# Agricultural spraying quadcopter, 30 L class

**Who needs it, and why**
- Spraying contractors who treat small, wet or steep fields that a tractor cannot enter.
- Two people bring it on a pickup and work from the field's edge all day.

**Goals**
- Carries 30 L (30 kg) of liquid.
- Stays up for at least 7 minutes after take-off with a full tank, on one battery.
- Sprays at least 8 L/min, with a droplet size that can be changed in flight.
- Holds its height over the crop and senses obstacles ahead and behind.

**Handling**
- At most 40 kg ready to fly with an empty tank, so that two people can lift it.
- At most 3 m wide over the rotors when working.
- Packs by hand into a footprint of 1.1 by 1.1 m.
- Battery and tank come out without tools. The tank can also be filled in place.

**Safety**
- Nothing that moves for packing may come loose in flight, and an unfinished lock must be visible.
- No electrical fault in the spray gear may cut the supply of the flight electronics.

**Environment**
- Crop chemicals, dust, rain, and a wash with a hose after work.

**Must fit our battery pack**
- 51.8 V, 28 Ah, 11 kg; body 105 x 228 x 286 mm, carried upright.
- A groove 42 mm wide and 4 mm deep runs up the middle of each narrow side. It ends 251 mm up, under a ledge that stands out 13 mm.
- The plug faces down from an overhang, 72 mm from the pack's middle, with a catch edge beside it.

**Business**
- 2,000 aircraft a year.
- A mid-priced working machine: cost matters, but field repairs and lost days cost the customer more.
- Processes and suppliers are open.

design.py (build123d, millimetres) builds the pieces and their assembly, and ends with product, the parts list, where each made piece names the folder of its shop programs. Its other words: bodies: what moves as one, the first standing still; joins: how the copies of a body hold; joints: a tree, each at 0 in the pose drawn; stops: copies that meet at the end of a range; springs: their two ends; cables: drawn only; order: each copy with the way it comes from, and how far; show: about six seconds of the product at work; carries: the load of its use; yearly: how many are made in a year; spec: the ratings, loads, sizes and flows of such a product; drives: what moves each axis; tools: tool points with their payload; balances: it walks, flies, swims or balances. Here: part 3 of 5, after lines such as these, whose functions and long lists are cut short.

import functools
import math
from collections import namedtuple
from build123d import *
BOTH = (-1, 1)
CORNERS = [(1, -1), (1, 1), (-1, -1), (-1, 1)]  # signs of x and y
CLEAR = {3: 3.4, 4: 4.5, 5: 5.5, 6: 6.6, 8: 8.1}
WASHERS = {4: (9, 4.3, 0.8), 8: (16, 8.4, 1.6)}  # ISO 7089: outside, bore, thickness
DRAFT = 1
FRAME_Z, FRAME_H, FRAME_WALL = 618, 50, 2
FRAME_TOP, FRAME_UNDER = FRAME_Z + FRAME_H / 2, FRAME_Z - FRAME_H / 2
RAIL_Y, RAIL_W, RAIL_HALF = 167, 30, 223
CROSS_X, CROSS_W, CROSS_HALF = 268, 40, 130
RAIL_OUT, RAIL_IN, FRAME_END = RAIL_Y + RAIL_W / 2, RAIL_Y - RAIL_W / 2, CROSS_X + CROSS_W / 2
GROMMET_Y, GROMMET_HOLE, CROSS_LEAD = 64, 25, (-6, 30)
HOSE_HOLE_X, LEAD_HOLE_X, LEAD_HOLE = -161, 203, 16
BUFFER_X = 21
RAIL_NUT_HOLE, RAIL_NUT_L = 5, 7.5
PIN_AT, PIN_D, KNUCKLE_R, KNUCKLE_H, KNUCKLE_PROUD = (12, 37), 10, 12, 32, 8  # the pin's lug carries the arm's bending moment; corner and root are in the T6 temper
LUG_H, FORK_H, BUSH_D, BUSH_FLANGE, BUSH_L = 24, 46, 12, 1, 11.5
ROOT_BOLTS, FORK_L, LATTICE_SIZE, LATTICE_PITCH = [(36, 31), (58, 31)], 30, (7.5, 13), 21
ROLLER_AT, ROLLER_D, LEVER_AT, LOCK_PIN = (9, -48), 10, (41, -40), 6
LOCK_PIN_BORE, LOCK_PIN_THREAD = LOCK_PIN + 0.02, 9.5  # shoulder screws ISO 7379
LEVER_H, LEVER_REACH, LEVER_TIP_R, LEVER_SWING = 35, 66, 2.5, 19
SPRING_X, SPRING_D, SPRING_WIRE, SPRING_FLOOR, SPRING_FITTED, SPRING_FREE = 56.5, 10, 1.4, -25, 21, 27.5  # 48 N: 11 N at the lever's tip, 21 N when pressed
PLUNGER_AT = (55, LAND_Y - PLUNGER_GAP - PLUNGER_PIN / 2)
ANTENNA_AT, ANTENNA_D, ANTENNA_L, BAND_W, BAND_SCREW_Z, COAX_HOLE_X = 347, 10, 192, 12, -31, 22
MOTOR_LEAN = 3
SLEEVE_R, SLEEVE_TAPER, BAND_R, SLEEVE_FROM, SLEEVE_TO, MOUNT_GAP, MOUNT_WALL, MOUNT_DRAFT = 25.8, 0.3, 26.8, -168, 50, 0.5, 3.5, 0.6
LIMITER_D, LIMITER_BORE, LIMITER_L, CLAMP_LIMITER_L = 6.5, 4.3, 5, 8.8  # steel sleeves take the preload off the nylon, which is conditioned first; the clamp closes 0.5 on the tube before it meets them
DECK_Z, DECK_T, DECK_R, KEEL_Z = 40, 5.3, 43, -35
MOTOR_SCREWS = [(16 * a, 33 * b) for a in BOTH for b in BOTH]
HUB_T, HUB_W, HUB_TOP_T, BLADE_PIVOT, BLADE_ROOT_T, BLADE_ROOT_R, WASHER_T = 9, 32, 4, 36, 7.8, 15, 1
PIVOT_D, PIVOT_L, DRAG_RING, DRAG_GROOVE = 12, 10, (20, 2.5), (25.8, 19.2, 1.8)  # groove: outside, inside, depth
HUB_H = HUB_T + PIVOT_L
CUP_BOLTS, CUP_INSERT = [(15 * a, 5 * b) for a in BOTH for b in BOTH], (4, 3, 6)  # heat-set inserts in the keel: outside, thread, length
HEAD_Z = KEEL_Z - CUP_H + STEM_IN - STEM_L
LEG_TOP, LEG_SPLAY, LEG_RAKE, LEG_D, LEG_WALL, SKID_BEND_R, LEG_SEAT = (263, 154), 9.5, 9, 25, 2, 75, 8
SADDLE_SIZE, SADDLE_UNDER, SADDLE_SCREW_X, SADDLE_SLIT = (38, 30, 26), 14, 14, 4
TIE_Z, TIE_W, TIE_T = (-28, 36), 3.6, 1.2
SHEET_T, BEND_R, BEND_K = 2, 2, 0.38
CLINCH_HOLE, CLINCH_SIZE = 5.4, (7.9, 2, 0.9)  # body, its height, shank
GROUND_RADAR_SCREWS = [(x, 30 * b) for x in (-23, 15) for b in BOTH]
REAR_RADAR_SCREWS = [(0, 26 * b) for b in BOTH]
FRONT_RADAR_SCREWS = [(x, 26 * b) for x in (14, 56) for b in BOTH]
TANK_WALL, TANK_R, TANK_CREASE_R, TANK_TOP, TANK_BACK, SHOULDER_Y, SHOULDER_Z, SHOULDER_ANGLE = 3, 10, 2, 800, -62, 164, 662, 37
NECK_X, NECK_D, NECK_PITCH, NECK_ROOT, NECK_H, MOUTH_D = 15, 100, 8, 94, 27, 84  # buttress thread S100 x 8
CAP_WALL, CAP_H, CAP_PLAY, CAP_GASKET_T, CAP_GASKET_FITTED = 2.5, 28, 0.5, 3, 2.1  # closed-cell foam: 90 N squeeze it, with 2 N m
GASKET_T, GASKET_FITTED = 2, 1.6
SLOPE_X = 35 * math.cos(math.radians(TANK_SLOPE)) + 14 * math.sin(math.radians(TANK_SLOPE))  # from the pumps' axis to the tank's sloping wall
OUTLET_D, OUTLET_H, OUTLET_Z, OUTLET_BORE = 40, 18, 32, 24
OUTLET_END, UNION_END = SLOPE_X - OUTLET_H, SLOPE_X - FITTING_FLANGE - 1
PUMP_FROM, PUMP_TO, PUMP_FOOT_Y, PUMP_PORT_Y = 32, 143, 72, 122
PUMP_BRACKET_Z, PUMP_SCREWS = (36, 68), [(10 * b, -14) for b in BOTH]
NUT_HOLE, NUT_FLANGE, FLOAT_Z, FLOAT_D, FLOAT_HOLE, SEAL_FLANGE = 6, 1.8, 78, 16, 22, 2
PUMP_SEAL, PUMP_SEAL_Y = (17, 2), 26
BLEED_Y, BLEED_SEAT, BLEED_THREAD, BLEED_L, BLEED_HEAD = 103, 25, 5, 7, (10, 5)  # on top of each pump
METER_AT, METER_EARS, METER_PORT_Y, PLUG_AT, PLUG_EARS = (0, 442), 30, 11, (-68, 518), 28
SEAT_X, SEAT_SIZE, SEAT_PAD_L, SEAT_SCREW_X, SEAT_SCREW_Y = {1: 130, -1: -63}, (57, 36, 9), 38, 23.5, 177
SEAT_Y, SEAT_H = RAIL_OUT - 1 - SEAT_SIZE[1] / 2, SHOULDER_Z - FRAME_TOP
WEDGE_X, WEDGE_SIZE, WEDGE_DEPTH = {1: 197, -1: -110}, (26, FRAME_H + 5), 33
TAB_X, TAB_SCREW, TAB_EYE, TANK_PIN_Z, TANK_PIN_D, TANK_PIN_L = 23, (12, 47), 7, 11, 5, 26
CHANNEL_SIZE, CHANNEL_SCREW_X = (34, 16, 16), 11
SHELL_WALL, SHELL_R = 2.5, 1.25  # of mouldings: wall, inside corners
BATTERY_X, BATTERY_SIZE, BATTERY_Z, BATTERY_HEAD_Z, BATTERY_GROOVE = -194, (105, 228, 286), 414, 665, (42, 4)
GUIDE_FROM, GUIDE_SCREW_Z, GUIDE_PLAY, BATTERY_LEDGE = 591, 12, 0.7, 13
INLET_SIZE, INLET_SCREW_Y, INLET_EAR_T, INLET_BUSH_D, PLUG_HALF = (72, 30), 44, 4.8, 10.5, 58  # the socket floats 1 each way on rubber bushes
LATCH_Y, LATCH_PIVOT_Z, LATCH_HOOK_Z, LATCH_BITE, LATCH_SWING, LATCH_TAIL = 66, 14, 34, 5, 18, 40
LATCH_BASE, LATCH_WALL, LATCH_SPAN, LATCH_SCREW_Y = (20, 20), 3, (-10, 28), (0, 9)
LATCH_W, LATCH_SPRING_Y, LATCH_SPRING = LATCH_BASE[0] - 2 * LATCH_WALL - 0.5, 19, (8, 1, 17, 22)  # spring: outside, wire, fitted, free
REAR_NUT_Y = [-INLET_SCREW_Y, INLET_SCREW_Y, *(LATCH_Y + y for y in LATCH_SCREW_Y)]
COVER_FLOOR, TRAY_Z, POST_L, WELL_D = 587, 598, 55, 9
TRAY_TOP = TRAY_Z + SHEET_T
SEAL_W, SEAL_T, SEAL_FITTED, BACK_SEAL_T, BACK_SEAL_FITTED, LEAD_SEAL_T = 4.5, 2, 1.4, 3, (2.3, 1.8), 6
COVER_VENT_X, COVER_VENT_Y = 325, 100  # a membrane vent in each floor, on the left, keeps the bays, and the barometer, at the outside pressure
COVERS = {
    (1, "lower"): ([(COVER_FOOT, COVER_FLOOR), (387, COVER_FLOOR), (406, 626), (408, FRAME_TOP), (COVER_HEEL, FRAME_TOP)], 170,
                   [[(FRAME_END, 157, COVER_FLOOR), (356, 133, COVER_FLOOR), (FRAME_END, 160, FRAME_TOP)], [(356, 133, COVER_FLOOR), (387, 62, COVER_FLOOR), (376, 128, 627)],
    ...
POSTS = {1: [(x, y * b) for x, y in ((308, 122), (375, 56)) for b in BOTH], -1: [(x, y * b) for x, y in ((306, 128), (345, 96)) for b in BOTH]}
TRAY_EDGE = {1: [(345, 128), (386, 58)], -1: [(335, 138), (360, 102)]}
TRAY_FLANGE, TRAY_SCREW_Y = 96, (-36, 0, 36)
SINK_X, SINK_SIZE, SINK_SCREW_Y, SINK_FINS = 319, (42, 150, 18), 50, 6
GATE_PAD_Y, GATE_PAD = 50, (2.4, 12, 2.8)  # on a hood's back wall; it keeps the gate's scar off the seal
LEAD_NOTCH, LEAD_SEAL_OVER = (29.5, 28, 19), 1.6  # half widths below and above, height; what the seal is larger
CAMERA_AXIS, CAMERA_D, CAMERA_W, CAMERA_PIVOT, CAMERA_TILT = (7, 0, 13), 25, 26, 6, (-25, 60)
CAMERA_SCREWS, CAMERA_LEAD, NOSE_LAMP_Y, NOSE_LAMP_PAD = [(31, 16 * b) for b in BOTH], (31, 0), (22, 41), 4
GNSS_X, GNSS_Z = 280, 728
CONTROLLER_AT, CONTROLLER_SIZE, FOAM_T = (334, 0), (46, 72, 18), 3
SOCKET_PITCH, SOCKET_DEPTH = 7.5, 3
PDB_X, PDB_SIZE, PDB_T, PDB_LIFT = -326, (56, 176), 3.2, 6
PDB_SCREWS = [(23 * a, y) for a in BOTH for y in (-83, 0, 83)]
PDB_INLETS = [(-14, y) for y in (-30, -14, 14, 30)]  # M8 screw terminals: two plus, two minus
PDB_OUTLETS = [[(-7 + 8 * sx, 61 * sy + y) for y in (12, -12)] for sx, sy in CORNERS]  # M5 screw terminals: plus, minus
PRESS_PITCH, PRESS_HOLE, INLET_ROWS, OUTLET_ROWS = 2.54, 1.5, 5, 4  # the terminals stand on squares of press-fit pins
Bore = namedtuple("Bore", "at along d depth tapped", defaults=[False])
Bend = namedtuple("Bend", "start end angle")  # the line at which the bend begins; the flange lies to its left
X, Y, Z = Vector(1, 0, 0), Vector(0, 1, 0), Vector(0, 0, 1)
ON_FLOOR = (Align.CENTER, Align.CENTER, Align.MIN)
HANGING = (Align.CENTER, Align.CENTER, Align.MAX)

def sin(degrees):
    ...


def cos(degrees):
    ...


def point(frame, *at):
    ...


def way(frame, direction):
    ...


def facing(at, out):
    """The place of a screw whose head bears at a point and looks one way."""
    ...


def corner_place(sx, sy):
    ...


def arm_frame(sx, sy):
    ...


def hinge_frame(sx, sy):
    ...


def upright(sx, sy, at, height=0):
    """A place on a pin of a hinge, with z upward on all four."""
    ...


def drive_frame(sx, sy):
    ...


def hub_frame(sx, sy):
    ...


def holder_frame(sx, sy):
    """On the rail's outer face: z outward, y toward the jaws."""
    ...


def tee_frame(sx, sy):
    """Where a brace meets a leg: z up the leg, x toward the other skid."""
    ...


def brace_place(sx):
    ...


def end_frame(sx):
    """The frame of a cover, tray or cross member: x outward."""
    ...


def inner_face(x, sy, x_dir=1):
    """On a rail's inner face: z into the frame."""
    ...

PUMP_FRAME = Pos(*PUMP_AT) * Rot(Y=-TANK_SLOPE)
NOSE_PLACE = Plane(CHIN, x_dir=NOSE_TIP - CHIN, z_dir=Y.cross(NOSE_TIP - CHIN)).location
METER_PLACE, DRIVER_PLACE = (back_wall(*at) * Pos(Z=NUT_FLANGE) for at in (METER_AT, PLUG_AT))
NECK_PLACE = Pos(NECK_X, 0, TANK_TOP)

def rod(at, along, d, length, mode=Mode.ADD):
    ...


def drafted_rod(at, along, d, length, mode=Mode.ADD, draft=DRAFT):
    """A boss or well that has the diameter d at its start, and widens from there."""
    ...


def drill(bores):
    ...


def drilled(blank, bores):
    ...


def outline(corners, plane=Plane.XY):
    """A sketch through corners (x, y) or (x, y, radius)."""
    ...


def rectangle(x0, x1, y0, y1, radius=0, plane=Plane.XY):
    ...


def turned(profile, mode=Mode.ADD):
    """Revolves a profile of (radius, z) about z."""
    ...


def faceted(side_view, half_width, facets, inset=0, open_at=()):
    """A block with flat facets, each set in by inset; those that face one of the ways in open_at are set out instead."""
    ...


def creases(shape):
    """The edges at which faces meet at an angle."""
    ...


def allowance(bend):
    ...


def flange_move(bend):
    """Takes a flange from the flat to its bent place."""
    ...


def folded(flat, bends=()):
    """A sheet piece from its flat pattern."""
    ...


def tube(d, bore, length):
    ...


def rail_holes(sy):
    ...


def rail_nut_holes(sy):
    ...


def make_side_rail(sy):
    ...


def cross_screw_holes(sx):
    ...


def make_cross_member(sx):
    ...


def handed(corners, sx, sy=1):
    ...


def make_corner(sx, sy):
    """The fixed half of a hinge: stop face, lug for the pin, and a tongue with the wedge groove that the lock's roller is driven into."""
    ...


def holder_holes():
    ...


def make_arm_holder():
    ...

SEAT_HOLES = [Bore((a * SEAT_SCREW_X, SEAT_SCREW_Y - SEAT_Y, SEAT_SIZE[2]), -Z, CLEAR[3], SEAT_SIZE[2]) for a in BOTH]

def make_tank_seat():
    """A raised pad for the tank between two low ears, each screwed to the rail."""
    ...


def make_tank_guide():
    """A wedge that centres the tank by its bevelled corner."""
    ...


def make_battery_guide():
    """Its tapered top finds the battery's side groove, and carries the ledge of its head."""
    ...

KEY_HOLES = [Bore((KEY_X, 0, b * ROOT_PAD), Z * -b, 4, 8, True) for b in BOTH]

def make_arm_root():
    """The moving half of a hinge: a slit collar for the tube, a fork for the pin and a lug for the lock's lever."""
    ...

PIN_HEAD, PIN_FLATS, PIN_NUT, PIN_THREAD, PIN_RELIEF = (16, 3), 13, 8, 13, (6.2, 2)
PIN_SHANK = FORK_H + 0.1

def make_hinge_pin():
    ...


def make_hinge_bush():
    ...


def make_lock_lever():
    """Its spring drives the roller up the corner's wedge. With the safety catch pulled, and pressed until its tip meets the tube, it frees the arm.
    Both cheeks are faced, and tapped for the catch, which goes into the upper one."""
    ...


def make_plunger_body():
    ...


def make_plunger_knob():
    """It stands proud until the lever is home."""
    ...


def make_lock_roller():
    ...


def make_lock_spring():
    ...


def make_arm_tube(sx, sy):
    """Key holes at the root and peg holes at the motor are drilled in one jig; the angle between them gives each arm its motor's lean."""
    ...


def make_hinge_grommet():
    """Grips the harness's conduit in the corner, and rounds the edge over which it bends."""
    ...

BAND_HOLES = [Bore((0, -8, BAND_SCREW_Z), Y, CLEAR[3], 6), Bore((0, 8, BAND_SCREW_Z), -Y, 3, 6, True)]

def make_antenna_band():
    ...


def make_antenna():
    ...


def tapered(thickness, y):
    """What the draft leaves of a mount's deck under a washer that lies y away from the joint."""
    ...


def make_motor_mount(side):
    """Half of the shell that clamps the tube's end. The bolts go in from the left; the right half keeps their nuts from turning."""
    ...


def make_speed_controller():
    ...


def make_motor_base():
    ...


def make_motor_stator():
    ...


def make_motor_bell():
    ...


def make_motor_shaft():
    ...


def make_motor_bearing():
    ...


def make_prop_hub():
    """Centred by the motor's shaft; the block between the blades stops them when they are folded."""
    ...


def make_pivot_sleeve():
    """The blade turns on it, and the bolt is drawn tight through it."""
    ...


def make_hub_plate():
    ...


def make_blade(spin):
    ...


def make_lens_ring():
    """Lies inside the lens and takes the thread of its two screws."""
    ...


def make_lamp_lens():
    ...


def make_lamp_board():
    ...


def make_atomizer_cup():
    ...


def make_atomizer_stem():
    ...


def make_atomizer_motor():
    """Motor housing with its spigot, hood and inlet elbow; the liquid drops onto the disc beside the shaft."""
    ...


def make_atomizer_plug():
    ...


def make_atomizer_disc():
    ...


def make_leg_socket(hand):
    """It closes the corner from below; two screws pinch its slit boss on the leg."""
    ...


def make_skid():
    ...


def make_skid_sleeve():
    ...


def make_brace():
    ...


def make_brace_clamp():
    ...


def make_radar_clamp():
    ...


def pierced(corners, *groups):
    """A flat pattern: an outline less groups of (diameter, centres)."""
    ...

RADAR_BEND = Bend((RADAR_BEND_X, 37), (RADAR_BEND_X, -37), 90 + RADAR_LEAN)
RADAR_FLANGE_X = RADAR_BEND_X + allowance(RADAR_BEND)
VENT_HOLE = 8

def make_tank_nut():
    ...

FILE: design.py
CHANNEL_SCREW_HOLES = [Bore((a * CHANNEL_SCREW_X, 0, LATCH_WALL), -Z, CLEAR[3], LATCH_WALL + 1) for a in BOTH]


def make_tank_channel():
    """Open along x, it takes the tank's tab from above."""
    length, width, height = CHANNEL_SIZE
    with BuildPart() as channel:
        with BuildSketch(Plane.YZ):
            add(rectangle(-width / 2, width / 2, 0, height))
            add(rectangle(LATCH_WALL - width / 2, width / 2 - LATCH_WALL, LATCH_WALL, height), mode=Mode.SUBTRACT)
        extrude(amount=length / 2, both=True)
        drill(CHANNEL_SCREW_HOLES + [Bore((0, -width / 2, TANK_PIN_Z), Y, TANK_PIN_D + 0.2, width + 1)])
    return channel.part


def make_tank_pin():  # its balls and its cord are not drawn
    r = TANK_PIN_D / 2
    with BuildPart() as pin:
        turned([(0, 16), (3, 16), (3, 13), (7, 13, 1.5), (7, 10), (5, 8), (5, 0), (r, 0), (r, 0.8 - TANK_PIN_L), (r - 0.8, -TANK_PIN_L), (0, -TANK_PIN_L)])
    return pin.part


def pump_bracket_flat():
    return pierced([(-18, -22, 4), (18, -22, 4), (18, 10), (9, 77, 4), (-9, 77, 4), (-18, 10)], (CLEAR[4], PUMP_SCREWS + [(0, z) for z in PUMP_BRACKET_Z]))


def make_pump_bracket():
    return folded(pump_bracket_flat())


# The suction strainer: z points toward the tank
UNION_PLACE, UNION_COLLAR, UNION_STUB, UNION_LIP = Pos(X=-OUTLET_Z), 37, 30, 3
UNION_FACE = OUTLET_END - GASKET_FITTED
STRAINER_SPAN, STRAINER_THREAD, STRAINER_BORE, STRAINER_CAP_SPAN, SCREEN_D = (-39, -13), 36, 28, (-44, -27), 18


def make_manifold():
    """The liquid passes from the union down a slanted duct into the bowl, inward through the screen, and up to the sockets of both pumps."""
    (mouth, seat), collar = STRAINER_SPAN, UNION_FACE - UNION_LIP
    start = Vector(-OUTLET_Z, 0, 2)
    duct = Vector(-SCREEN_D / 2 - 3, 0, seat - 5) - start
    with BuildPart() as union:
        turned([(0, -8), (UNION_STUB / 2, -8, 4), (UNION_STUB / 2, collar), (UNION_COLLAR / 2, collar), (UNION_COLLAR / 2, UNION_FACE), (0, UNION_FACE)])
    with BuildPart() as manifold:
        turned([(0, mouth), (STRAINER_THREAD / 2, mouth), (STRAINER_THREAD / 2, -26), (19, -26), (19, 0), (0, 0)])
        rod((0, -PUMP_FROM, 0), Y, 50, 2 * PUMP_FROM)
        rod((-OUTLET_Z, 0, collar - UNION_LIP - 0.5), Z, 58, 20, Mode.SUBTRACT)
        add(UNION_PLACE * union.part)
        rod(start, duct, 18, duct.length)
        drill([Bore((-OUTLET_Z, 0, -4), Z, OUTLET_BORE, 30), Bore(start, duct, 12, duct.length), Bore((0, 0, mouth), Z, STRAINER_BORE, seat - mouth),
               Bore((0, 0, seat), Z, SCREEN_D + 0.2, 1.5), Bore((0, 0, seat), Z, SCREEN_D - 3, -seat), Bore((0, -PUMP_FROM, 0), Y, 20, 2 * PUMP_FROM)])
    return manifold.part


def make_union_nut():
    collar = UNION_FACE - UNION_LIP
    with BuildPart() as nut:
        turned([(UNION_STUB / 2 + 0.3, collar - UNION_LIP), (26, collar - UNION_LIP, 2), (26, UNION_END), (OUTLET_D / 2, UNION_END), (OUTLET_D / 2, collar), (UNION_STUB / 2 + 0.3, collar)])
        with Locations((0, 0, OUTLET_END)), PolarLocations(26, 12, 15):
            Box(4, 3, 13, align=ON_FLOOR)
    return nut.part


def make_strainer_cap():
    (low, high), floor = STRAINER_CAP_SPAN, STRAINER_SPAN[0] - GASKET_FITTED
    with BuildPart() as cap:
        turned([(0, low), (21, low, 2), (21, high), (STRAINER_THREAD / 2, high), (STRAINER_THREAD / 2, floor), (0, floor)])
        with Locations((0, 0, low + 2.5)), PolarLocations(21, 12, 15):
            Box(4, 3, 13, align=ON_FLOOR)
    return cap.part


def make_strainer_seal():
    with BuildPart() as seal:
        Cylinder(STRAINER_THREAD / 2 - 1.2, GASKET_T, align=HANGING)
    return seal.part


def make_strainer_screen():  # the mesh in its windows is not drawn
    mouth, seat = STRAINER_SPAN
    with BuildPart() as screen:
        add(tube(SCREEN_D, SCREEN_D - 3, seat - mouth + 1.5))
        with Locations((0, 0, (seat - mouth) / 2)), PolarLocations(SCREEN_D / 2, 6):
            Box(6, 6, seat - mouth - 5, mode=Mode.SUBTRACT)
    return screen.part


PUMP_FOOT_X = SLOPE_X - NUT_FLANGE - SHEET_T


def pump_threads(sy):
    return [Bore((PUMP_FOOT_X, -sy * z, PUMP_FOOT_Y + y), -X, 4, 10) for y, z in PUMP_SCREWS]


def bleed_hole(sy):
    return Bore((0, -sy * BLEED_SEAT, BLEED_Y), Y * sy, BLEED_THREAD, BLEED_L + 2)


def make_pump(sy):
    """A wet-rotor pump along z: the liquid enters by the spigot and leaves by the port near the far end."""
    with BuildPart() as pump:
        turned([(0, PUMP_FROM - 12), (9.3, PUMP_FROM - 12), (10, PUMP_FROM - 10), (10, PUMP_FROM), (27, PUMP_FROM), (27, 46), (23, 48), (23, 84), (25, 85), (25, 94), (21, 96),
                (21, 132), (18, 134), (18, PUMP_TO, 2), (0, PUMP_TO)])
        extrude(rectangle(10, PUMP_FOOT_X, 0, sy * 20, plane=Plane.XY.offset(PUMP_FOOT_Y)), 16, both=True)
        with Locations((0, 0, 124)), PolarLocations(22, 4, 45):
            Cylinder(3.5, 26)
        rod((0, 0, PUMP_PORT_Y), Y * -sy, 14, 40)
        rod((0, -sy * 29, PUMP_PORT_Y), Y * -sy, 18, 7)
        rod((0, 0, BLEED_Y), Y * -sy, BLEED_HEAD[0], BLEED_SEAT)
        turned([(0, 0), (7, 0), (7, 54), (17, 54), (17, 130), (3.05, 130), (3.05, 134), (5.1, 134), (5.1, 138.1), (0, 138.1)], Mode.SUBTRACT)
        add(Pos(Z=PUMP_SEAL_Y - 1.4) * tube(22, PUMP_SEAL[0], 2.8), mode=Mode.SUBTRACT)
        drill(pump_threads(sy) + [Bore((0, 0, PUMP_PORT_Y), Y * -sy, 8, 40), bleed_hole(sy)])
    return pump.part


def make_bleed_screw():
    """Opened by a turn, it lets the air out along a groove in its thread, and the tank floods the pump; shut, its head seals on the boss."""
    r, (head_d, head_h) = BLEED_THREAD / 2, BLEED_HEAD
    with BuildPart() as screw:
        turned([(0, head_h), (head_d / 2, head_h, 1), (head_d / 2, 0), (r, 0), (r, 0.5 - BLEED_L), (r - 0.5, -BLEED_L), (0, -BLEED_L)])
        with PolarLocations(head_d / 2, 10):
            Cylinder(0.6, head_h, align=ON_FLOOR, mode=Mode.SUBTRACT)
        extrude(rectangle(r - 1, r, -0.5, 0.5), -BLEED_L, mode=Mode.SUBTRACT)
    return screw.part


def make_pump_rotor():
    with BuildPart() as rotor:
        turned([(0, 62), (11, 66), (11, 106), (3, 108), (3, 127), (16, 127), (16, 129.9), (3, 129.9), (3, 134.1), (5, 134.1), (5, 138), (0, 138)])
        with Locations((0, 0, PUMP_PORT_Y)), PolarLocations(9, 6):
            Box(13, 1.5, 10)
    return rotor.part


def eared_case(size, ears, ear_t=SHEET_T, hole=CLEAR[4], ear_w=14):
    """A sealed case on a base plate with two screw ears."""
    with BuildPart() as case:
        Box(*size, align=ON_FLOOR)
        fillet(case.edges().filter_by(Axis.Z), 6)
        chamfer(case.edges().group_by(Axis.Z)[-1], 2)
        with BuildSketch():
            SlotCenterToCenter(2 * ears, ear_w)
        extrude(amount=ear_t)
        drill([Bore((b * ears, 0, 0), Z, hole, ear_t) for b in BOTH])
    return case.part


METER_PORT_Z, METER_PORT_L, METER_OUTLET = 14, 42, (32, 31)  # the outlets turn outward
DRIVER_SIZE, PLUG_PLACE, PLUG_ENGAGED, PLUG_L = (38, 58, 32), facing((26, -12, 18), X), 7, 24


def make_flow_meter():
    """Two measuring tubes side by side, with a round cover over their electronics."""
    reach, height = METER_OUTLET
    with BuildPart() as channel:
        turned([(0, METER_PORT_L), (9, METER_PORT_L, 5), (9, 17), (10.5, 16), (10.5, -16), (9.5, -17), (9.5, -31), (8, -32), (8, -METER_PORT_L), (0, -METER_PORT_L)])
        rod((0, 0, height), X, 15, reach - METER_PORT_Y)
        drill([Bore((0, 0, -METER_PORT_L), Z, 7, METER_PORT_L + height + 4), Bore((0, 0, height), X, 6.5, reach)])
    with BuildPart() as meter:
        extrude(rectangle(-METER_PORT_Y, METER_PORT_Y, -14, 14, 3), METER_PORT_Z)
        turned([(0, METER_PORT_Z), (15, METER_PORT_Z), (15, 31, 2), (0, 31)])
        with BuildSketch():
            SlotCenterToCenter(2 * METER_EARS, 14)
        extrude(amount=SHEET_T)
        for b in BOTH:
            place = Plane((b * METER_PORT_Y, 0, METER_PORT_Z), x_dir=X * b, z_dir=Y)
            drill([Bore((b * METER_EARS, 0, 0), Z, CLEAR[4], SHEET_T), Bore(place.offset(-METER_PORT_L).origin, Y, 12, 2 * METER_PORT_L)])
            add(place * channel.part)
    return meter.part


def make_pump_driver():
    """The pumps' drivers, potted in a rounded case, with the socket for the one plug that joins the tank to the aircraft."""
    width, length, height = DRIVER_SIZE
    with BuildPart() as driver:
        with BuildSketch():
            SlotOverall(length, width, rotation=90)
        extrude(amount=height)
        fillet(driver.edges().group_by(Axis.Z)[-1], 8)
        fillet(driver.edges().group_by(Axis.Z)[0], 12)
        with BuildSketch():
            SlotCenterToCenter(2 * PLUG_EARS, 14)
        extrude(amount=SHEET_T)
        rod(point(PLUG_PLACE, 0, 0, PLUG_ENGAGED), -X, 14, PLUG_ENGAGED)
        rod(PLUG_PLACE.position, -X, 17, 14)
        drill([Bore((b * PLUG_EARS, 0, 0), Z, CLEAR[4], SHEET_T) for b in BOTH])
    return driver.part


def make_pump_plug():
    with BuildPart() as plug:
        turned([(7.05, 0), (9.5, 0), (9.5, 9), (7.5, 10), (7.5, 16, 2), (3.5, PLUG_L), (0, PLUG_L), (0, PLUG_ENGAGED + 0.2), (7.05, PLUG_ENGAGED + 0.2)])
    return plug.part


def make_float_switch():
    with BuildPart() as switch:
        turned([(0, 9), (7, 9), (7, 4), (12, 4), (12, 0), (FLOAT_D / 2, 0), (FLOAT_D / 2, -10), (3, -12), (3, -22), (7.5, -22), (7.5, -56, 3), (0, -56)])
    return switch.part


def make_float_seal():
    r, bore = FLOAT_HOLE / 2, FLOAT_D / 2 - 0.3
    with BuildPart() as seal:
        turned([(bore, SEAL_FLANGE), (r + 3, SEAL_FLANGE), (r + 3, 0), (r + 0.3, 0), (r + 0.3, -TANK_WALL), (r + 0.8, -TANK_WALL - 1), (r - 0.5, -8), (bore, -8)])
    return seal.part


COUPLING_L = 40


def make_hose_coupling():
    with BuildPart() as coupling:
        turned([(3, 0), (8, 0), (8, 3), (6.5, 3), (6.5, 5), (9.5, 5), (9.5, 20), (7, 23), (7, 35), (5.5, 35), (5.5, 37), (7, 37), (7, COUPLING_L), (3, COUPLING_L)])
    return coupling.part


# ---------------------------------------------------------------- battery, covers, electronics

INLET_X, INLET_H, BLADE_Y = -CROSS_X + 2, BATTERY_HEAD_Z - FRAME_TOP - 1.5, 13  # the guides carry the battery, not the socket
CONTACT_SIZE, CONTACT_Z, INLET_LEAD_Z, INLET_LEAD_D, INLET_LEAD_Y = (5, 16, 33), 3, 10.5, 9, (-19.5, -6.5, 6.5, 19.5)
PILOT_Y, PILOT_D, PILOT_H = 27, 7, 23  # two pilots centre the socket before its blades enter

def make_battery():
    length, width, height = BATTERY_SIZE
    head, keeper = BATTERY_HEAD_Z - BATTERY_Z, FRAME_TOP + LATCH_HOOK_Z - 0.6 - BATTERY_HEAD_Z
    with BuildPart() as battery:
        Box(length, width, height, align=ON_FLOOR)
        fillet(battery.edges().filter_by(Axis.Z), 5)
        chamfer(battery.edges().group_by(Axis.Z)[-1], 3)
        with GridLocations(0, width, 1, 2):
            Box(BATTERY_GROOVE[0], 2 * BATTERY_GROOVE[1], head, align=ON_FLOOR, mode=Mode.SUBTRACT)
        with GridLocations(length, 64, 2, 3):
            Box(2, 40, head, align=ON_FLOOR, mode=Mode.SUBTRACT)
        Box(length - 36, width - 24, 1.5, align=ON_FLOOR, mode=Mode.SUBTRACT)
        with BuildSketch(Plane.XY.offset(4)):  # the seam of the bottom plate
            Rectangle(length, width)
            RectangleRounded(length - 1.2, width - 1.2, 4.4, mode=Mode.SUBTRACT)
        extrude(amount=0.8, mode=Mode.SUBTRACT)
        with GridLocations(length - 18, 56, 2, 4):
            Cylinder(4, 1.5, align=ON_FLOOR, mode=Mode.SUBTRACT)
            Cylinder(2.7, 1.5, align=ON_FLOOR)
        with Locations((0, 0, head)):
            Box(BATTERY_GROOVE[0], width + 2 * BATTERY_LEDGE, 6, align=ON_FLOOR)
        with GridLocations(length - 27, width - 24, 2, 2):
            Box(18, 18, 8)
        plug = INLET_X - BATTERY_X
        extrude(rectangle(plug - 15, 0, -PLUG_HALF, PLUG_HALF, 4, Plane.XY.offset(head)), 28)
        extrude(rectangle(plug - 9, plug + 9, 0, LATCH_Y + LATCH_BITE / 2, plane=Plane.XY.offset(head)), keeper)  # the latch's keeper
        drill([Bore((plug, b * PILOT_Y, head), Z, PILOT_D + 0.1, PILOT_H) for b in BOTH])
        with Locations((plug, 0, head)), GridLocations(0, 2 * BLADE_Y, 1, 2):
            Box(CONTACT_SIZE[1] + 1, CONTACT_SIZE[0], 16, align=ON_FLOOR, mode=Mode.SUBTRACT)
        grip = [(-66, height), (-54, height + 34, 10), (54, height + 34, 10), (66, height), (54, height), (46, height + 24, 5), (-46, height + 24, 5), (-54, height)]
        extrude(outline(grip, Plane.YZ), 18, both=True)
    return battery.part


def make_battery_socket():
    with BuildPart() as socket:
        add(eared_case((*INLET_SIZE, INLET_H), INLET_SCREW_Y, INLET_EAR_T, INLET_BUSH_D, 17))
        with Locations((0, 0, INLET_H)), GridLocations(2 * PILOT_Y, 0, 2, 1):
            Cylinder(PILOT_D / 2, PILOT_H, align=ON_FLOOR)
        chamfer(socket.edges().group_by(Axis.Z)[-1], 2)
        with Locations((0, 0, CONTACT_Z)), GridLocations(2 * BLADE_Y, 0, 2, 1):
            Box(*CONTACT_SIZE, align=ON_FLOOR, mode=Mode.SUBTRACT)
        drill([Bore((y, 0, INLET_LEAD_Z), Y, INLET_LEAD_D + 0.2, 15) for y in INLET_LEAD_Y])
    return socket.part


def make_socket_blade():
    with BuildPart() as blade:
        Box(*CONTACT_SIZE, align=ON_FLOOR)
        chamfer(blade.edges().group_by(Axis.Z)[-1], 1)
    return blade.part


LATCH_PLACE = Pos(INLET_X, LATCH_Y, FRAME_TOP)
LATCH_SPRING_Z = LATCH_WALL - 1.5
LATCH_BASE_SEAT = Bore((LATCH_SPRING_Y, 0, LATCH_WALL), -Z, LATCH_SPRING[0] + 0.5, LATCH_WALL - LATCH_SPRING_Z)
LATCH_BASE_HOLES = [*(Bore((x, 0, 0), Z, CLEAR[4], LATCH_WALL + 1) for x in LATCH_SCREW_Y), Bore((0, -LATCH_BASE[0] / 2, LATCH_PIVOT_Z), Y, 5.1, LATCH_BASE[0] + 1)]
LATCH_UNDER = LATCH_PIVOT_Z - (LATCH_PIVOT_Z - LATCH_WALL) * cos(LATCH_SWING) + LATCH_SPAN[1] * sin(LATCH_SWING)
LATCH_SPRING_SEAT = Bore((0, LATCH_SPRING_Y, LATCH_UNDER), Z, LATCH_SPRING[0] + 2, LATCH_SPRING_Z + LATCH_SPRING[2] - LATCH_UNDER)


def make_latch_base():
    """A channel along x."""
    width, height = LATCH_BASE
    with BuildPart() as base:
        with BuildSketch(Plane.YZ.offset(LATCH_SPAN[0])):
            add(rectangle(-width / 2, width / 2, 0, height))
            add(rectangle(LATCH_WALL - width / 2, width / 2 - LATCH_WALL, LATCH_WALL, height), mode=Mode.SUBTRACT)
        extrude(amount=LATCH_SPAN[1] - LATCH_SPAN[0])
        drill(LATCH_BASE_HOLES + [LATCH_BASE_SEAT])
    return base.part


def make_battery_latch():
    """The sinking battery pushes the hook aside by its ramp; a thumb on the tail frees it. Heel and tail stop on the base."""
    tip, throat, hook, top = -LATCH_BITE / 2, LATCH_BITE / 2 + 2.6, LATCH_HOOK_Z, LATCH_SPRING_Z + LATCH_SPRING[2] + 2.5
    side = [(-10, LATCH_WALL), (-10, LATCH_PIVOT_Z + 6, 4), (throat, LATCH_PIVOT_Z + 6, 2.6), (throat, hook, 2.6), (tip, hook), (tip, hook + 1.5), (4, hook + 15, 1), (throat + 4, hook + 15, 2),
            (throat + 7, top, 3), (LATCH_TAIL, top, 2), (LATCH_TAIL, top - 4, 1.5), (LATCH_SPAN[1] + 3, LATCH_UNDER), (9, LATCH_UNDER, 2.6), (4, LATCH_PIVOT_Z - 6, 4), (-6, LATCH_PIVOT_Z - 6, 2.6),
            (-6, LATCH_WALL)]
    with BuildPart() as latch:
        extrude(outline(side, Plane.YZ), LATCH_W / 2, both=True)
        drill([Bore((-LATCH_W / 2, 0, LATCH_PIVOT_Z), X, 5.1, LATCH_W), LATCH_SPRING_SEAT])
    return latch.part


def make_latch_spring():
    outside, wire, fitted, _ = LATCH_SPRING
    return tube(outside, outside - 2 * wire, fitted)


COVER_PLACE = Pos(FRAME_END, 0, FRAME_TOP)


def cover_body(sx, half, wall=0):
    """A cover's outside, or with a wall the room inside it; the origin is on the cross member's upper, outer edge."""
    open_at = [] if not wall else [-Z] if half == "upper" else [Z, -X]
    body = faceted(*COVERS[sx, half], inset=wall and wall + SHELL_R, open_at=open_at)
    return COVER_PLACE.inverse() * (body.offset_3d([], SHELL_R, kind=Kind.ARC) if wall else body)


def in_cover(x, y, z):
    return Vector(x, y, z) - COVER_PLACE.position


def sink_opening(margin, plane=Plane.XY):
    x, half_x, half_y = SINK_X - FRAME_END, *(size / 2 + 0.5 + margin for size in SINK_SIZE[:2])
    return rectangle(x - half_x, x + half_x, -half_y, half_y, plane=plane)


def lower_cover_blank(sx):
    """A rib along its back and a collar round the heat sink press the seals."""
    floor, back = COVER_FLOOR - FRAME_TOP, BACK_SEAL_FITTED[0] + SHELL_WALL
    rib = [(0, floor + 1), (back + 2, floor + 1), (back + 2, floor + SHELL_WALL), (back, floor + SHELL_WALL, SHELL_R), (back - 0.2, SEAL_W - FRAME_H), (0, SEAL_W - FRAME_H)]
    with BuildPart() as cover:
        add(cover_body(sx, "lower"))
        add(cover_body(sx, "lower", SHELL_WALL), mode=Mode.SUBTRACT)
        extrude(outline(rib, Plane.XZ), RAIL_Y, both=True)
        add(cover_body(sx, "lower"), mode=Mode.INTERSECT)
        for x, y in POSTS[sx]:
            drafted_rod(in_cover(x, y, TRAY_Z), -Z, WELL_D + 3, TRAY_Z - COVER_FLOOR - 1)
            drafted_rod(in_cover(x, y, TRAY_Z - SHELL_WALL), -Z, WELL_D - 1.5, 20, Mode.SUBTRACT)
            rod(in_cover(x, y, TRAY_Z), -Z, CLEAR[3], SHELL_WALL, Mode.SUBTRACT)
        if sx > 0:
            collar, height = Plane.XY.offset(TRAY_Z - SEAL_FITTED - FRAME_TOP), TRAY_Z - SEAL_FITTED - COVER_FLOOR
            extrude(sink_opening(2, collar), 1 - height, taper=-DRAFT)
            extrude(sink_opening(0, collar), -height, taper=DRAFT, mode=Mode.SUBTRACT)
        inside = cover.faces().filter_by(Axis.Z).filter_by(lambda face: abs(face.center().Z - floor - SHELL_WALL) < 0.01)[0]
        fillet([edge for wire in inside.inner_wires() for edge in wire.edges()], SHELL_R)
        drafted_rod(in_cover(COVER_VENT_X, sx * COVER_VENT_Y, COVER_FLOOR + SHELL_WALL), -Z, VENT_HOLE, SHELL_WALL, Mode.SUBTRACT)
    return cover.part


def nose_holes(sx):
    """For the camera's screws and lead."""
    place = COVER_PLACE.inverse() * NOSE_PLACE
    return [Bore(point(place, *at), way(place, -Z), d, SHELL_WALL + 1) for at, d in (*((at, CLEAR[3]) for at in CAMERA_SCREWS), (CAMERA_LEAD, 7)) if sx > 0]


def make_lower_cover(sx):
    return drilled(lower_cover_blank(sx), nose_holes(sx)) if sx > 0 else lower_cover_blank(sx)


def make_cover_vent():
    """A push-in plug; the membrane across its head passes air and keeps spray out."""
    r = VENT_HOLE / 2
    with BuildPart() as vent:
        turned([(0, 2), (7, 2, 1), (7, 0), (r + 0.25, 0), (r + 0.25, -SHELL_WALL), (r + 0.7, -SHELL_WALL), (r - 0.3, -4.5), (3, -4.5), (3, 1.7), (0, 1.7)])
    return vent.part


def lead_notch():  # the way of the battery's leads
    below, above, height = LEAD_NOTCH
    with BuildPart() as notch:
        extrude(outline([(-below, 0), (below, 0), (above, height), (-above, height)], Plane.YZ), 6, both=True)
    return notch.part


def hood_seal_flat(sx):
    with BuildSketch() as flat:
        add(cover_body(sx, "upper").faces().sort_by(Axis.Z)[0])
        offset(amount=-SEAL_W, kind=Kind.INTERSECTION, mode=Mode.SUBTRACT)
    return flat.sketch


def back_seal_flat():
    """A U between a lower cover and the frame's end."""
    top, bottom = (max(v.Y for v in corners) for corners in cover_body(-1, "lower").vertices().group_by(Axis.X)[:2])
    half = [(bottom, -FRAME_H), (top, 0), (top - SEAL_W, 0), (bottom - SEAL_W, SEAL_W - FRAME_H)]
    return outline(half + handed(half, -1)[::-1])


def sink_seal_flat():
    with BuildSketch() as flat:
        add(sink_opening(2.5))
        add(sink_opening(-0.5), mode=Mode.SUBTRACT)
    return flat.sketch


def lead_seal_flat():
    """Fills the notch and hugs the four leads."""
    below, above, height = (size + LEAD_SEAL_OVER for size in LEAD_NOTCH)
    return pierced([(-below, SEAL_T), (below, SEAL_T), (above, height), (-above, height)], (INLET_LEAD_D, [(y, INLET_LEAD_Z) for y in INLET_LEAD_Y]))


def make_seal(flat, thickness=SEAL_T):
    with BuildPart() as seal:
        extrude(flat, thickness, dir=Z)
    return seal.part


def make_upper_cover(sx):
    seat = TRAY_TOP + POST_L
    with BuildPart() as cover:
        add(cover_body(sx, "upper"))
        with BuildPart(mode=Mode.SUBTRACT) as room:
            add(cover_body(sx, "upper", SHELL_WALL))
            for x, y in POSTS[sx]:
                drafted_rod(in_cover(x, y, seat), Z, WELL_D + 4, 80, Mode.SUBTRACT)
            fillet([edge for edge in creases(room.part) if edge.center().Z > seat - FRAME_TOP + 0.1], SHELL_R)
        for x, y in POSTS[sx]:
            drafted_rod(in_cover(x, y, seat + SHELL_WALL), Z, WELL_D, 80, Mode.SUBTRACT)
            rod(in_cover(x, y, seat), Z, CLEAR[3], SHELL_WALL, Mode.SUBTRACT)
        if sx > 0:
            rod(in_cover(GNSS_X, 0, GNSS_Z), -Z, 12.4, SHELL_WALL, Mode.SUBTRACT)
        else:
            add(lead_notch(), mode=Mode.SUBTRACT)
        back = COVERS[sx, "upper"][0][0][0] - FRAME_END
        with Locations((back + 0.5, GATE_PAD_Y, SEAL_FITTED)):
            Box(*GATE_PAD, align=ON_FLOOR)
        split(bisect_by=Plane.XY.offset(SEAL_FITTED))
    return cover.part


TRAY_BEND = Bend((SHEET_T + BEND_R, -TRAY_FLANGE / 2), (SHEET_T + BEND_R, TRAY_FLANGE / 2), 90)
PDB_STANDOFFS = [(-PDB_X + x, y) for x, y in PDB_SCREWS]


def tray_flat(sx):
    """The origin is on the cross member's outer face."""
    def local(spots):
        return [(x - FRAME_END, y, *rest) for x, y, *rest in spots]

    foot = 2 * (SHEET_T + BEND_R) - allowance(TRAY_BEND)
    half = [(foot - 28, TRAY_FLANGE / 2, 3), (6.5, TRAY_FLANGE / 2, 2), (6.5, 138, 4), *local((x, y, 6) for x, y in TRAY_EDGE[sx])]
    groups = [(CLEAR[4], [(foot - (FRAME_Z - TRAY_Z), y) for y in TRAY_SCREW_Y]), (CLEAR[3], local(POSTS[sx]))]
    groups += [(CLEAR[3], local((SINK_X, b * SINK_SCREW_Y) for b in BOTH))] if sx > 0 else [(4.2, local(PDB_STANDOFFS))]
    return pierced(half + handed(half, 1, -1)[::-1], *groups)


def make_tray(sx):
    return folded(tray_flat(sx), [TRAY_BEND])


SINK_BASE = 6
SINK_HOLES = [Bore((0, 0, b * SINK_SCREW_Y), -Y, 3, SINK_BASE + 1, True) for b in BOTH]


def sink_section():
    width, _, height = SINK_SIZE
    with BuildSketch() as section:
        add(rectangle(-width / 2, width / 2, -SINK_BASE, 0))
        with Locations((0, -height / 2 - 1)), GridLocations((width - 2.5) / (SINK_FINS - 1), 0, SINK_FINS, 1):
            SlotOverall(height - 2, 2.5, rotation=90)
    return section.sketch


def make_heat_sink():
    with BuildPart() as sink:
        extrude(sink_section(), SINK_SIZE[1] / 2, both=True)
        drill(SINK_HOLES)
    return sink.part


def make_power_board():
    with BuildPart() as board:
        Box(*PDB_SIZE, PDB_T, align=ON_FLOOR)
        drill([Bore((x, y, 0), Z, 3.2, PDB_T) for x, y in PDB_SCREWS])
        for places, rows in ((PDB_INLETS, INLET_ROWS), (sum(PDB_OUTLETS, []), OUTLET_ROWS)):
            with Locations(*places), GridLocations(PRESS_PITCH, PRESS_PITCH, rows, rows):
                Cylinder(PRESS_HOLE / 2, PDB_T, align=ON_FLOOR, mode=Mode.SUBTRACT)
    return board.part


def make_damping_pad():
    with BuildPart() as pad:
        with BuildSketch():
            RectangleRounded(CONTROLLER_SIZE[0] - 4, CONTROLLER_SIZE[1] - 4, 3)
        extrude(amount=FOAM_T)
    return pad.part


def make_module(size, sockets, fan=0):
    """A cased module with a row of keyed sockets in each end."""
    with BuildPart() as module:
        Box(*size, align=ON_FLOOR)
        fillet(module.edges().filter_by(Axis.Z), 3)
        chamfer(module.edges().group_by(Axis.Z)[-1], 1)
        with Locations((0, 0, size[2] / 2)), GridLocations(SOCKET_PITCH, size[1], sockets, 2):
            Box(6, 2 * SOCKET_DEPTH, 6, mode=Mode.SUBTRACT)
        if fan:
            with BuildSketch(Plane.XY.offset(size[2])):
                Circle(fan / 2)
                Circle(fan / 5, mode=Mode.SUBTRACT)
                with PolarLocations(fan / 3, 7):
                    Rectangle(fan / 2, 1.5, rotation=25, mode=Mode.SUBTRACT)
            extrude(amount=-5, mode=Mode.SUBTRACT)
    return module.part


def make_gnss_antenna():
    with BuildPart() as antenna:
        turned([(0, 50), (18, 50, 5), (19, 8), (21, 6), (21, 0), (6, 0), (6, -11), (0, -11)])
    return antenna.part


CAMERA_THREADS = [Bore((x, y, 0), Z, 3, 7) for x, y in CAMERA_SCREWS]


def teardrop(eye, eye_r, tip, tip_r, y):
    """A side outline at y, round two circles."""
    span = Vector(tip) - Vector(eye)
    sides = [span.normalized().rotate(Axis.Z, b * math.degrees(math.acos((eye_r - tip_r) / span.length))) for b in BOTH]
    with BuildSketch(Plane.XZ.offset(-y)) as drop:
        add(outline([tuple(Vector(at) + sides[n] * r)[:2] for at, r, n in ((eye, eye_r, 0), (tip, tip_r, 0), (tip, tip_r, 1), (eye, eye_r, 1))]))
        for at, r in ((eye, eye_r), (tip, tip_r)):
            with Locations(at):
                Circle(r)
    return drop.sketch


def make_camera_yoke():
    """A hood with the tilt servo in it, two arms for the camera and a pad for each lamp."""
    (up, _, out), inside = CAMERA_AXIS, CAMERA_W / 2 + 0.1
    with BuildPart() as yoke:
        extrude(outline([(22, 0), (23, 19, 1.5), (30, 17, 4), (42, 7, 3), (42, 0)], Plane.XZ), NOSE_LAMP_Y[0] - 0.5, both=True)
        for b in BOTH:
            extrude(rectangle(3, 28, b * inside, b * NOSE_LAMP_Y[1], 3), NOSE_LAMP_PAD)
            extrude(teardrop((up, out), 8, (24, 5), 4, b * inside), 5, dir=Y * b)
        drill(CAMERA_THREADS + [Bore((up, -inside - 4, out), Y, CAMERA_PIVOT + 0.06, 2 * inside + 8)])
    return yoke.part


def make_camera():
    """A drum on two trunnions, with its lens along z."""
    with BuildPart() as camera:
        Cylinder(CAMERA_D / 2, CAMERA_W, rotation=(90, 0, 0))
        fillet(camera.edges().filter_by(GeomType.CIRCLE), 4)
        Cylinder(CAMERA_PIVOT / 2, CAMERA_W + 7, rotation=(90, 0, 0))
        turned([(0, 0), (7, 0), (7, 14.5), (5.5, 14.5), (5, 13.5), (0, 13.5)])
    return camera.part


def make_nose_lamp():
    inside, outside = NOSE_LAMP_Y
    with BuildPart() as lamp:
        extrude(teardrop((0, 6.2), 7, (13, 2.4), 3, 0), (outside - inside) / 2, both=True)
        fillet(lamp.faces().filter_by(Axis.Y).edges(), 1.5)
        split(bisect_by=Plane.XY)
        rod((0, 0, 6), Z, 11, 8)
        rod((0, 0, 13.4), Z, 9, 1, Mode.SUBTRACT)
    return lamp.part


def make_grommet(hole):
    r = hole / 2
    with BuildPart() as grommet:
        turned([(r - 1.5, 1.5), (r + 2, 1.5), (r + 2, 0), (r, 0), (r, -FRAME_WALL), (r + 0.6, -FRAME_WALL), (r - 0.5, -FRAME_WALL - 2), (r - 1.5, -FRAME_WALL - 2)])
    return grommet.part


def make_buffer():
    with BuildPart() as buffer:
        turned([(0, -5), (2, -5), (2, 0), (8, 0), (8, 5), (5, 7), (5.5, 15, 3), (0, 15)])
    return buffer.part


# ---------------------------------------------------------------- standard parts

def make_screw(standard, d, length):
    head_d, head_h, key = {"ISO4762": {3: (5.5, 3, 2.5), 4: (7, 4, 3), 5: (8.5, 5, 4), 6: (10, 6, 5)},
                           "ISO7380": {3: (5.7, 1.65, 2), 4: (7.6, 2.2, 2.5), 6: (10.5, 3.3, 4), 8: (14, 4.4, 5)}, "TAPPING": {2.9: (5.5, 2.4, 2)}}[standard][d]
    r, tip = head_d / 2, (0.8 * d, 0.1 * d) if standard == "TAPPING" else (0.12 * d, 0.38 * d)
    crown = [(0.9 * r, head_h), (r, 0.9 * head_h)] if standard == "ISO4762" else [(0.48 * r, head_h), (0.9 * r, 0.4 * head_h), (r, 0.15 * head_h)]
    with BuildPart() as screw:
        turned([(0, head_h), *crown, (r, 0), (d / 2, 0), (d / 2, tip[0] - length), (tip[1], -length), (0, -length)])
        with BuildSketch(Plane.XY.offset(head_h)):
            RegularPolygon(key / 2, 6, major_radius=False)
        extrude(amount=-0.55 * head_h, mode=Mode.SUBTRACT)
    return screw.part


def make_hexagon(d, flats, height, collar=0):
    """A nut, a lock nut or a tapped spacer."""
    with BuildPart() as nut:
        with BuildSketch():
            RegularPolygon(flats / 2, 6, major_radius=False)
        extrude(amount=height)
        if collar:
            with Locations((0, 0, height)):
                Cone(0.47 * flats, 0.4 * flats, collar, align=ON_FLOOR)
        rod((0, 0, 0), Z, d, height + collar, Mode.SUBTRACT)
    return nut.part


WASHER_SCREWS = {"Mount bolt": 16, "Motor screw": 14}  # M4, by length
CAPTIVE_D, _, CAPTIVE_T = WASHERS[4]


def make_washer_screw(length):
    with BuildPart() as screw:
        Cylinder(CAPTIVE_D / 2, CAPTIVE_T, align=ON_FLOOR)
        with Locations((0, 0, CAPTIVE_T)):
            add(make_screw("ISO4762", 4, length))
    return screw.part


def make_heat_set_insert(d, bore, length):
    with BuildPart() as insert:
        turned([(bore / 2, 0), (d / 2, 0), (d / 2, -length), (bore / 2, -length)])
    return insert.part


def make_clinch_nut():
    d, height, shank = CLINCH_SIZE
    with BuildPart() as nut:
        turned([(2, height), (d / 2, height), (d / 2, 0), (CLINCH_HOLE / 2, 0), (CLINCH_HOLE / 2, -shank), (2, -shank)])
    return nut.part


def make_cable_tie():
    with BuildPart() as tie:
        add(tube(LEG_D + 2 * TIE_T, LEG_D, TIE_W))
        extrude(rectangle(LEG_D / 2 + 0.5, LEG_D / 2 + 5.5, -3, 3), TIE_W)
    return tie.part


def make_o_ring(bore, cord):
    with BuildPart() as ring:
        Torus((bore + cord) / 2, cord / 2)
    return ring.part


def make_lock_pin():
    r, end = LOCK_PIN / 2 - 0.01, LEVER_H + LOCK_PIN_THREAD
    with BuildPart() as pin:
        turned([(0, 4.5), (4.5, 4.5), (5, 4), (5, 0), (r, 0), (r, -LEVER_H), (2.5, -LEVER_H), (2.5, 0.6 - end), (1.9, -end), (0, -end)])
        with BuildSketch(Plane.XY.offset(4.5)):
            RegularPolygon(1.5, 6, major_radius=False)
        extrude(amount=-2.5, mode=Mode.SUBTRACT)
    return pin.part


# ---------------------------------------------------------------- assembly

HINGES, DRIVES, HUBS, HOLDERS, TEES = ([frame(*c) for c in CORNERS] for frame in (hinge_frame, drive_frame, hub_frame, holder_frame, tee_frame))
HANDS = [sx * sy for sx, sy in CORNERS]  # +1 turns clockwise, seen from above
MOTORS = [drive * Pos(Z=DECK_Z) for drive in DRIVES]
BLADES = [[hub * Rot(Z=turn) * Pos(BLADE_PIVOT, 0, HUB_H - WASHER_T - BLADE_ROOT_T / 2) for turn in (0, 180)] for hub in HUBS]
LAMPS = [drive * Pos(SLEEVE_TO, 0, 0) * Rot(Y=90) for drive in DRIVES]
CUPS, HEADS = ([drive * Pos(Z=z) for drive in DRIVES[2:]] for z in (KEEL_Z, HEAD_Z))
UNDER_DECKS = [motor * facing((x, y, -tapered(DECK_T, y)), -Z) for motor in MOTORS for x, y in MOTOR_SCREWS]
BANDS = [arm_frame(1, sy) * Pos(ANTENNA_AT, 0, 0) * Rot(X=-sy * MOTOR_LEAN) * end_frame(sy) for sy in BOTH]
ENDS = (1, -1)
SADDLES = [brace_place(sx) * Pos(Z=-SADDLE_UNDER - SHEET_T) for sx in ENDS]
FRONT_RADAR = SADDLES[0] * flange_move(RADAR_BEND) * Pos(RADAR_FLANGE_X, 0, 0)
RADARS = [(SADDLES[0], GROUND_RADAR_SCREWS), (FRONT_RADAR, FRONT_RADAR_SCREWS), (SADDLES[1], REAR_RADAR_SCREWS)]
PUMPS = [PUMP_FRAME * facing((0, 0, 0), Y * sy) for sy in BOTH]
PUMP_BRACKETS = [PUMP_FRAME * Plane((SLOPE_X - NUT_FLANGE, sy * PUMP_FOOT_Y, 0), x_dir=-Y, z_dir=-X).location for sy in BOTH]
COUPLINGS = [facing((-102, sy * 122, 503), (-0.26, sy * 0.55, 0.8)) for sy in BOTH]
MANIFOLD, PUMP_PLUG = PUMP_FRAME * Rot(Y=90), DRIVER_PLACE * PLUG_PLACE
CAP = NECK_PLACE * Pos(Z=NECK_H + CAP_GASKET_FITTED)
PLUGS = [drive * facing((30, -hand * 28, -102), (-0.3, 0, 1)) for drive, hand in zip(DRIVES[2:], HANDS[2:])]
SMALL_GROMMETS = ([end_frame(sx) * Pos(*CROSS_LEAD) * facing((CROSS_X, 0, FRAME_UNDER), -Z) for sx in ENDS]
                  + [facing((x, sy * RAIL_Y, FRAME_UNDER), -Z) for x, sy in ((HOSE_HOLE_X, -1), (HOSE_HOLE_X, 1), (LEAD_HOLE_X, -1))])
FRAME_NUT_PLACES = ([end_frame(sx) * facing((FRAME_END, y, FRAME_Z), -X) for sx in ENDS for y in TRAY_SCREW_Y]
                    + [facing((INLET_X, y, FRAME_TOP), -Z) for y in REAR_NUT_Y] + [Pos(BUFFER_X, sy * RAIL_Y, FRAME_UNDER) for sy in BOTH])
SEATS = [Pos(SEAT_X[sx], sy * SEAT_Y, FRAME_TOP) * end_frame(sy) for sx, sy in CORNERS]
INLET_EARS = [Pos(INLET_X, b * INLET_SCREW_Y, FRAME_TOP) for b in BOTH]
CHANNELS = [Pos(TAB_X, sy * RAIL_Y, FRAME_TOP) for sy in BOTH]
TANK_TABS = [Plane((TAB_X, sy * (SHOULDER_Y + NUT_FLANGE), FRAME_TOP), x_dir=X * -sy, z_dir=Y * sy).location for sy in BOTH]
TANK_PINS = [facing((TAB_X, sy * (RAIL_Y + CHANNEL_SIZE[1] / 2), FRAME_TOP + TANK_PIN_Z), Y * sy) for sy in BOTH]


def on_holes(place, holes, lift=0):
    return [place * facing(Vector(hole.at) - hole.along * lift, -hole.along) for hole in holes]


if __name__ == "__main__":
    button = functools.cache(lambda d, length: make_screw("ISO7380", d, length))
    cap_screw = functools.cache(lambda d, length: make_screw("ISO4762", d, length))
    cup_insert, washer, washer_screw = make_heat_set_insert(*CUP_INSERT), tube(*WASHERS[PIN_NUT]), {name: make_washer_screw(length) for name, length in WASHER_SCREWS.items()}
    nut_m4, nut_m5, nut_m8, post = make_hexagon(4, 7, 3.2, 1.8), make_hexagon(5, 8, 4.7, 1.5), make_hexagon(8, 13, 6.8, 2.4), make_hexagon(3, 6, POST_L)
    holder, seat, tank_guide, battery_guide, buffer = make_arm_holder(), make_tank_seat(), make_tank_guide(), make_battery_guide(), make_buffer()
    grommet, small_grommet, socket_blade, plug = make_grommet(GROMMET_HOLE), make_grommet(LEAD_HOLE), make_socket_blade(), make_atomizer_plug()
    frame_nut, rail_nut = tube(NUT_HOLE, 4, 10), tube(RAIL_NUT_HOLE, 3, RAIL_NUT_L)
    root, hinge_pin, bush, lever, roller, spring, lock_pin = make_arm_root(), make_hinge_pin(), make_hinge_bush(), make_lock_lever(), make_lock_roller(), make_lock_spring(), make_lock_pin()
    plunger, plunger_knob, hinge_grommet, back_seal = make_plunger_body(), make_plunger_knob(), make_hinge_grommet(), make_seal(back_seal_flat(), BACK_SEAL_T)
    band, antenna, esc, lens, lamp_board = make_antenna_band(), make_antenna(), make_speed_controller(), make_lamp_lens(), make_lamp_board()
    motor_base, stator, bell, shaft, bearing = make_motor_base(), make_motor_stator(), make_motor_bell(), make_motor_shaft(), make_motor_bearing()
    prop_hub, hub_plate, blade_washer = make_prop_hub(), make_hub_plate(), tube(28, PIVOT_D, WASHER_T)
    pivot_sleeve, drag_ring, lens_ring = make_pivot_sleeve(), make_o_ring(*DRAG_RING), make_lens_ring()
    cup, stem, atomizer, disc = make_atomizer_cup(), make_atomizer_stem(), make_atomizer_motor(), make_atomizer_disc()
    skid, sleeve, brace, tee, saddle = make_skid(), make_skid_sleeve(), make_brace(), make_brace_clamp(), make_radar_clamp()
    tank_nut, pump_bracket, pump_rotor, coupling, standoff = make_tank_nut(), make_pump_bracket(), make_pump_rotor(), make_hose_coupling(), tube(4.2, 3, SHEET_T + PDB_LIFT)
    mount, blade, leg_socket = ({hand: make(hand) for hand in BOTH} for make in (make_motor_mount, make_blade, make_leg_socket))
    limiter, clamp_limiter = (tube(LIMITER_D, LIMITER_BORE, length) for length in (LIMITER_L, CLAMP_LIMITER_L))
    rails = {sy: Pos(0, sy * RAIL_Y, FRAME_Z) for sy in BOTH}
    crosses = {sx: end_frame(sx) * Pos(CROSS_X, 0, FRAME_Z) for sx in ENDS}

    assembly = Compound(children=[
        rails[-1] * make_side_rail(-1),  # Right rail-1
        rails[1] * make_side_rail(1),  # Left rail-1
        crosses[1] * make_cross_member(1),  # Front cross member-1
        crosses[-1] * make_cross_member(-1),  # Rear cross member-1
        corner_place(1, -1) * make_corner(1, -1),  # Front right corner-1
        corner_place(1, 1) * make_corner(1, 1),  # Front left corner-1
        corner_place(-1, -1) * make_corner(-1, -1),  # Rear right corner-1
        corner_place(-1, 1) * make_corner(-1, 1),  # Rear left corner-1
        *[place * button(4, 8) for sy in BOTH for place in on_holes(rails[sy], rail_holes(sy)[:6])],  # Rail screw
        *[place * button(4, 8) for sx in ENDS for place in on_holes(crosses[sx], cross_screw_holes(sx))],  # Cross screw
        *[crosses[sx] * facing((CROSS_W / 2, b * GROMMET_Y, 0), X) * grommet for sx in ENDS for b in BOTH],  # Grommet
        *[place * small_grommet for place in SMALL_GROMMETS],  # Small grommet
        *[place * frame_nut for place in FRAME_NUT_PLACES],  # Frame nut
        *[rails[sy] * facing(hole.at, hole.along) * rail_nut for sy in BOTH for hole in rail_nut_holes(sy)],  # Rail nut
        *[facing((BUFFER_X, sy * RAIL_Y, FRAME_UNDER), -Z) * buffer for sy in BOTH],  # Rail buffer
        *[place * holder for place in HOLDERS],  # Arm holder
        *[place * Pos(hole.at) * Pos(Z=hole.depth) * button(3, 12) for place in HOLDERS for hole in holder_holes()],  # Holder screw
        *[place * seat for place in SEATS],  # Tank seat

        *[screw * cap_screw(3, 16) for place in SEATS for screw in on_holes(place, SEAT_HOLES)],  # Seat screw
        *[place * make_tank_channel() for place in CHANNELS],  # Tank channel
        *[screw * button(3, 10) for place in CHANNELS for screw in on_holes(place, CHANNEL_SCREW_HOLES)],  # Channel screw
        *[inner_face(WEDGE_X[sx], sy, sx) * tank_guide for sx, sy in CORNERS],  # Tank guide
        *[inner_face(WEDGE_X[sx], sy) * Pos(Z=SHELL_WALL) * cap_screw(3, 10) for sx, sy in CORNERS],  # Tank guide screw
        *[inner_face(BATTERY_X, sy, sy) * battery_guide for sy in BOTH],  # Battery guide
        *[inner_face(BATTERY_X, sy) * Pos(0, b * GUIDE_SCREW_Z, SHELL_WALL) * cap_screw(4, 10) for sy in BOTH for b in BOTH],  # Battery guide screw

        *[hinge * root for hinge in HINGES],  # Arm root
        *[hinge * facing((*PIN_AT, b * KNUCKLE_H / 2), Z * b) * bush for hinge in HINGES for b in BOTH],  # Hinge bush
        *[upright(*c, PIN_AT, FORK_H / 2) * hinge_pin for c in CORNERS],  # Hinge pin
        *[upright(*c, PIN_AT, FORK_H / 2 - PIN_SHANK) * Rot(X=180) * washer for c in CORNERS],  # Hinge washer
        *[upright(*c, PIN_AT, FORK_H / 2 - PIN_SHANK) * Rot(X=180) * Pos(Z=WASHERS[PIN_NUT][2]) * nut_m8 for c in CORNERS],  # Hinge nut
        *[upright(*c, at, FORK_H / 2) * cap_screw(5, 55) for c in CORNERS for at in ROOT_BOLTS],  # Root bolt
        *[upright(*c, at, -FORK_H / 2) * Rot(X=180) * nut_m5 for c in CORNERS for at in ROOT_BOLTS],  # Root nut
        *[hinge * lever for hinge in HINGES],  # Lock lever
        *[hinge * Pos(*ROLLER_AT, -LUG_H / 2) * roller for hinge in HINGES],  # Lock roller
        *[upright(*c, at, -LEVER_H / 2) * Rot(X=180) * lock_pin for c in CORNERS for at in (ROLLER_AT, LEVER_AT)],  # Lock pin
        *[upright(*c, at, LEVER_H / 2) * nut_m5 for c in CORNERS for at in (ROLLER_AT, LEVER_AT)],  # Lock pin nut
        *[upright(*c, PLUNGER_AT, LEVER_H / 2) * plunger for c in CORNERS],  # Safety catch
        *[upright(*c, PLUNGER_AT, LEVER_H / 2) * plunger_knob for c in CORNERS],  # Safety knob
        *[hinge * Rot(Y=90) * hinge_grommet for hinge in HINGES],  # Hinge grommet
        *[hinge * facing((SPRING_X, SPRING_FLOOR, 0), -Y) * spring for hinge in HINGES],  # Lock spring
        DRIVES[0] * make_arm_tube(1, -1),  # Front right arm tube-1
        DRIVES[1] * make_arm_tube(1, 1),  # Front left arm tube-1
        DRIVES[2] * make_arm_tube(-1, -1),  # Rear right arm tube-1
        DRIVES[3] * make_arm_tube(-1, 1),  # Rear left arm tube-1
        *[place * button(4, 8) for hinge in HINGES for place in on_holes(hinge, KEY_HOLES)],  # Tube key screw
        *[place * band for place in BANDS],  # Antenna band
        *[place * Pos(Z=BAND_SCREW_Z) * antenna for place in BANDS],  # Antenna
        *[place * facing((0, -3, BAND_SCREW_Z), Y) * tube(9, 3.2, GASKET_T) for place in BANDS],  # Antenna washer
        *[on_holes(place, BAND_HOLES)[0] * button(3, 16) for place in BANDS],  # Antenna screw

        *[drive * mount[-1] for drive in DRIVES],  # Right mount half
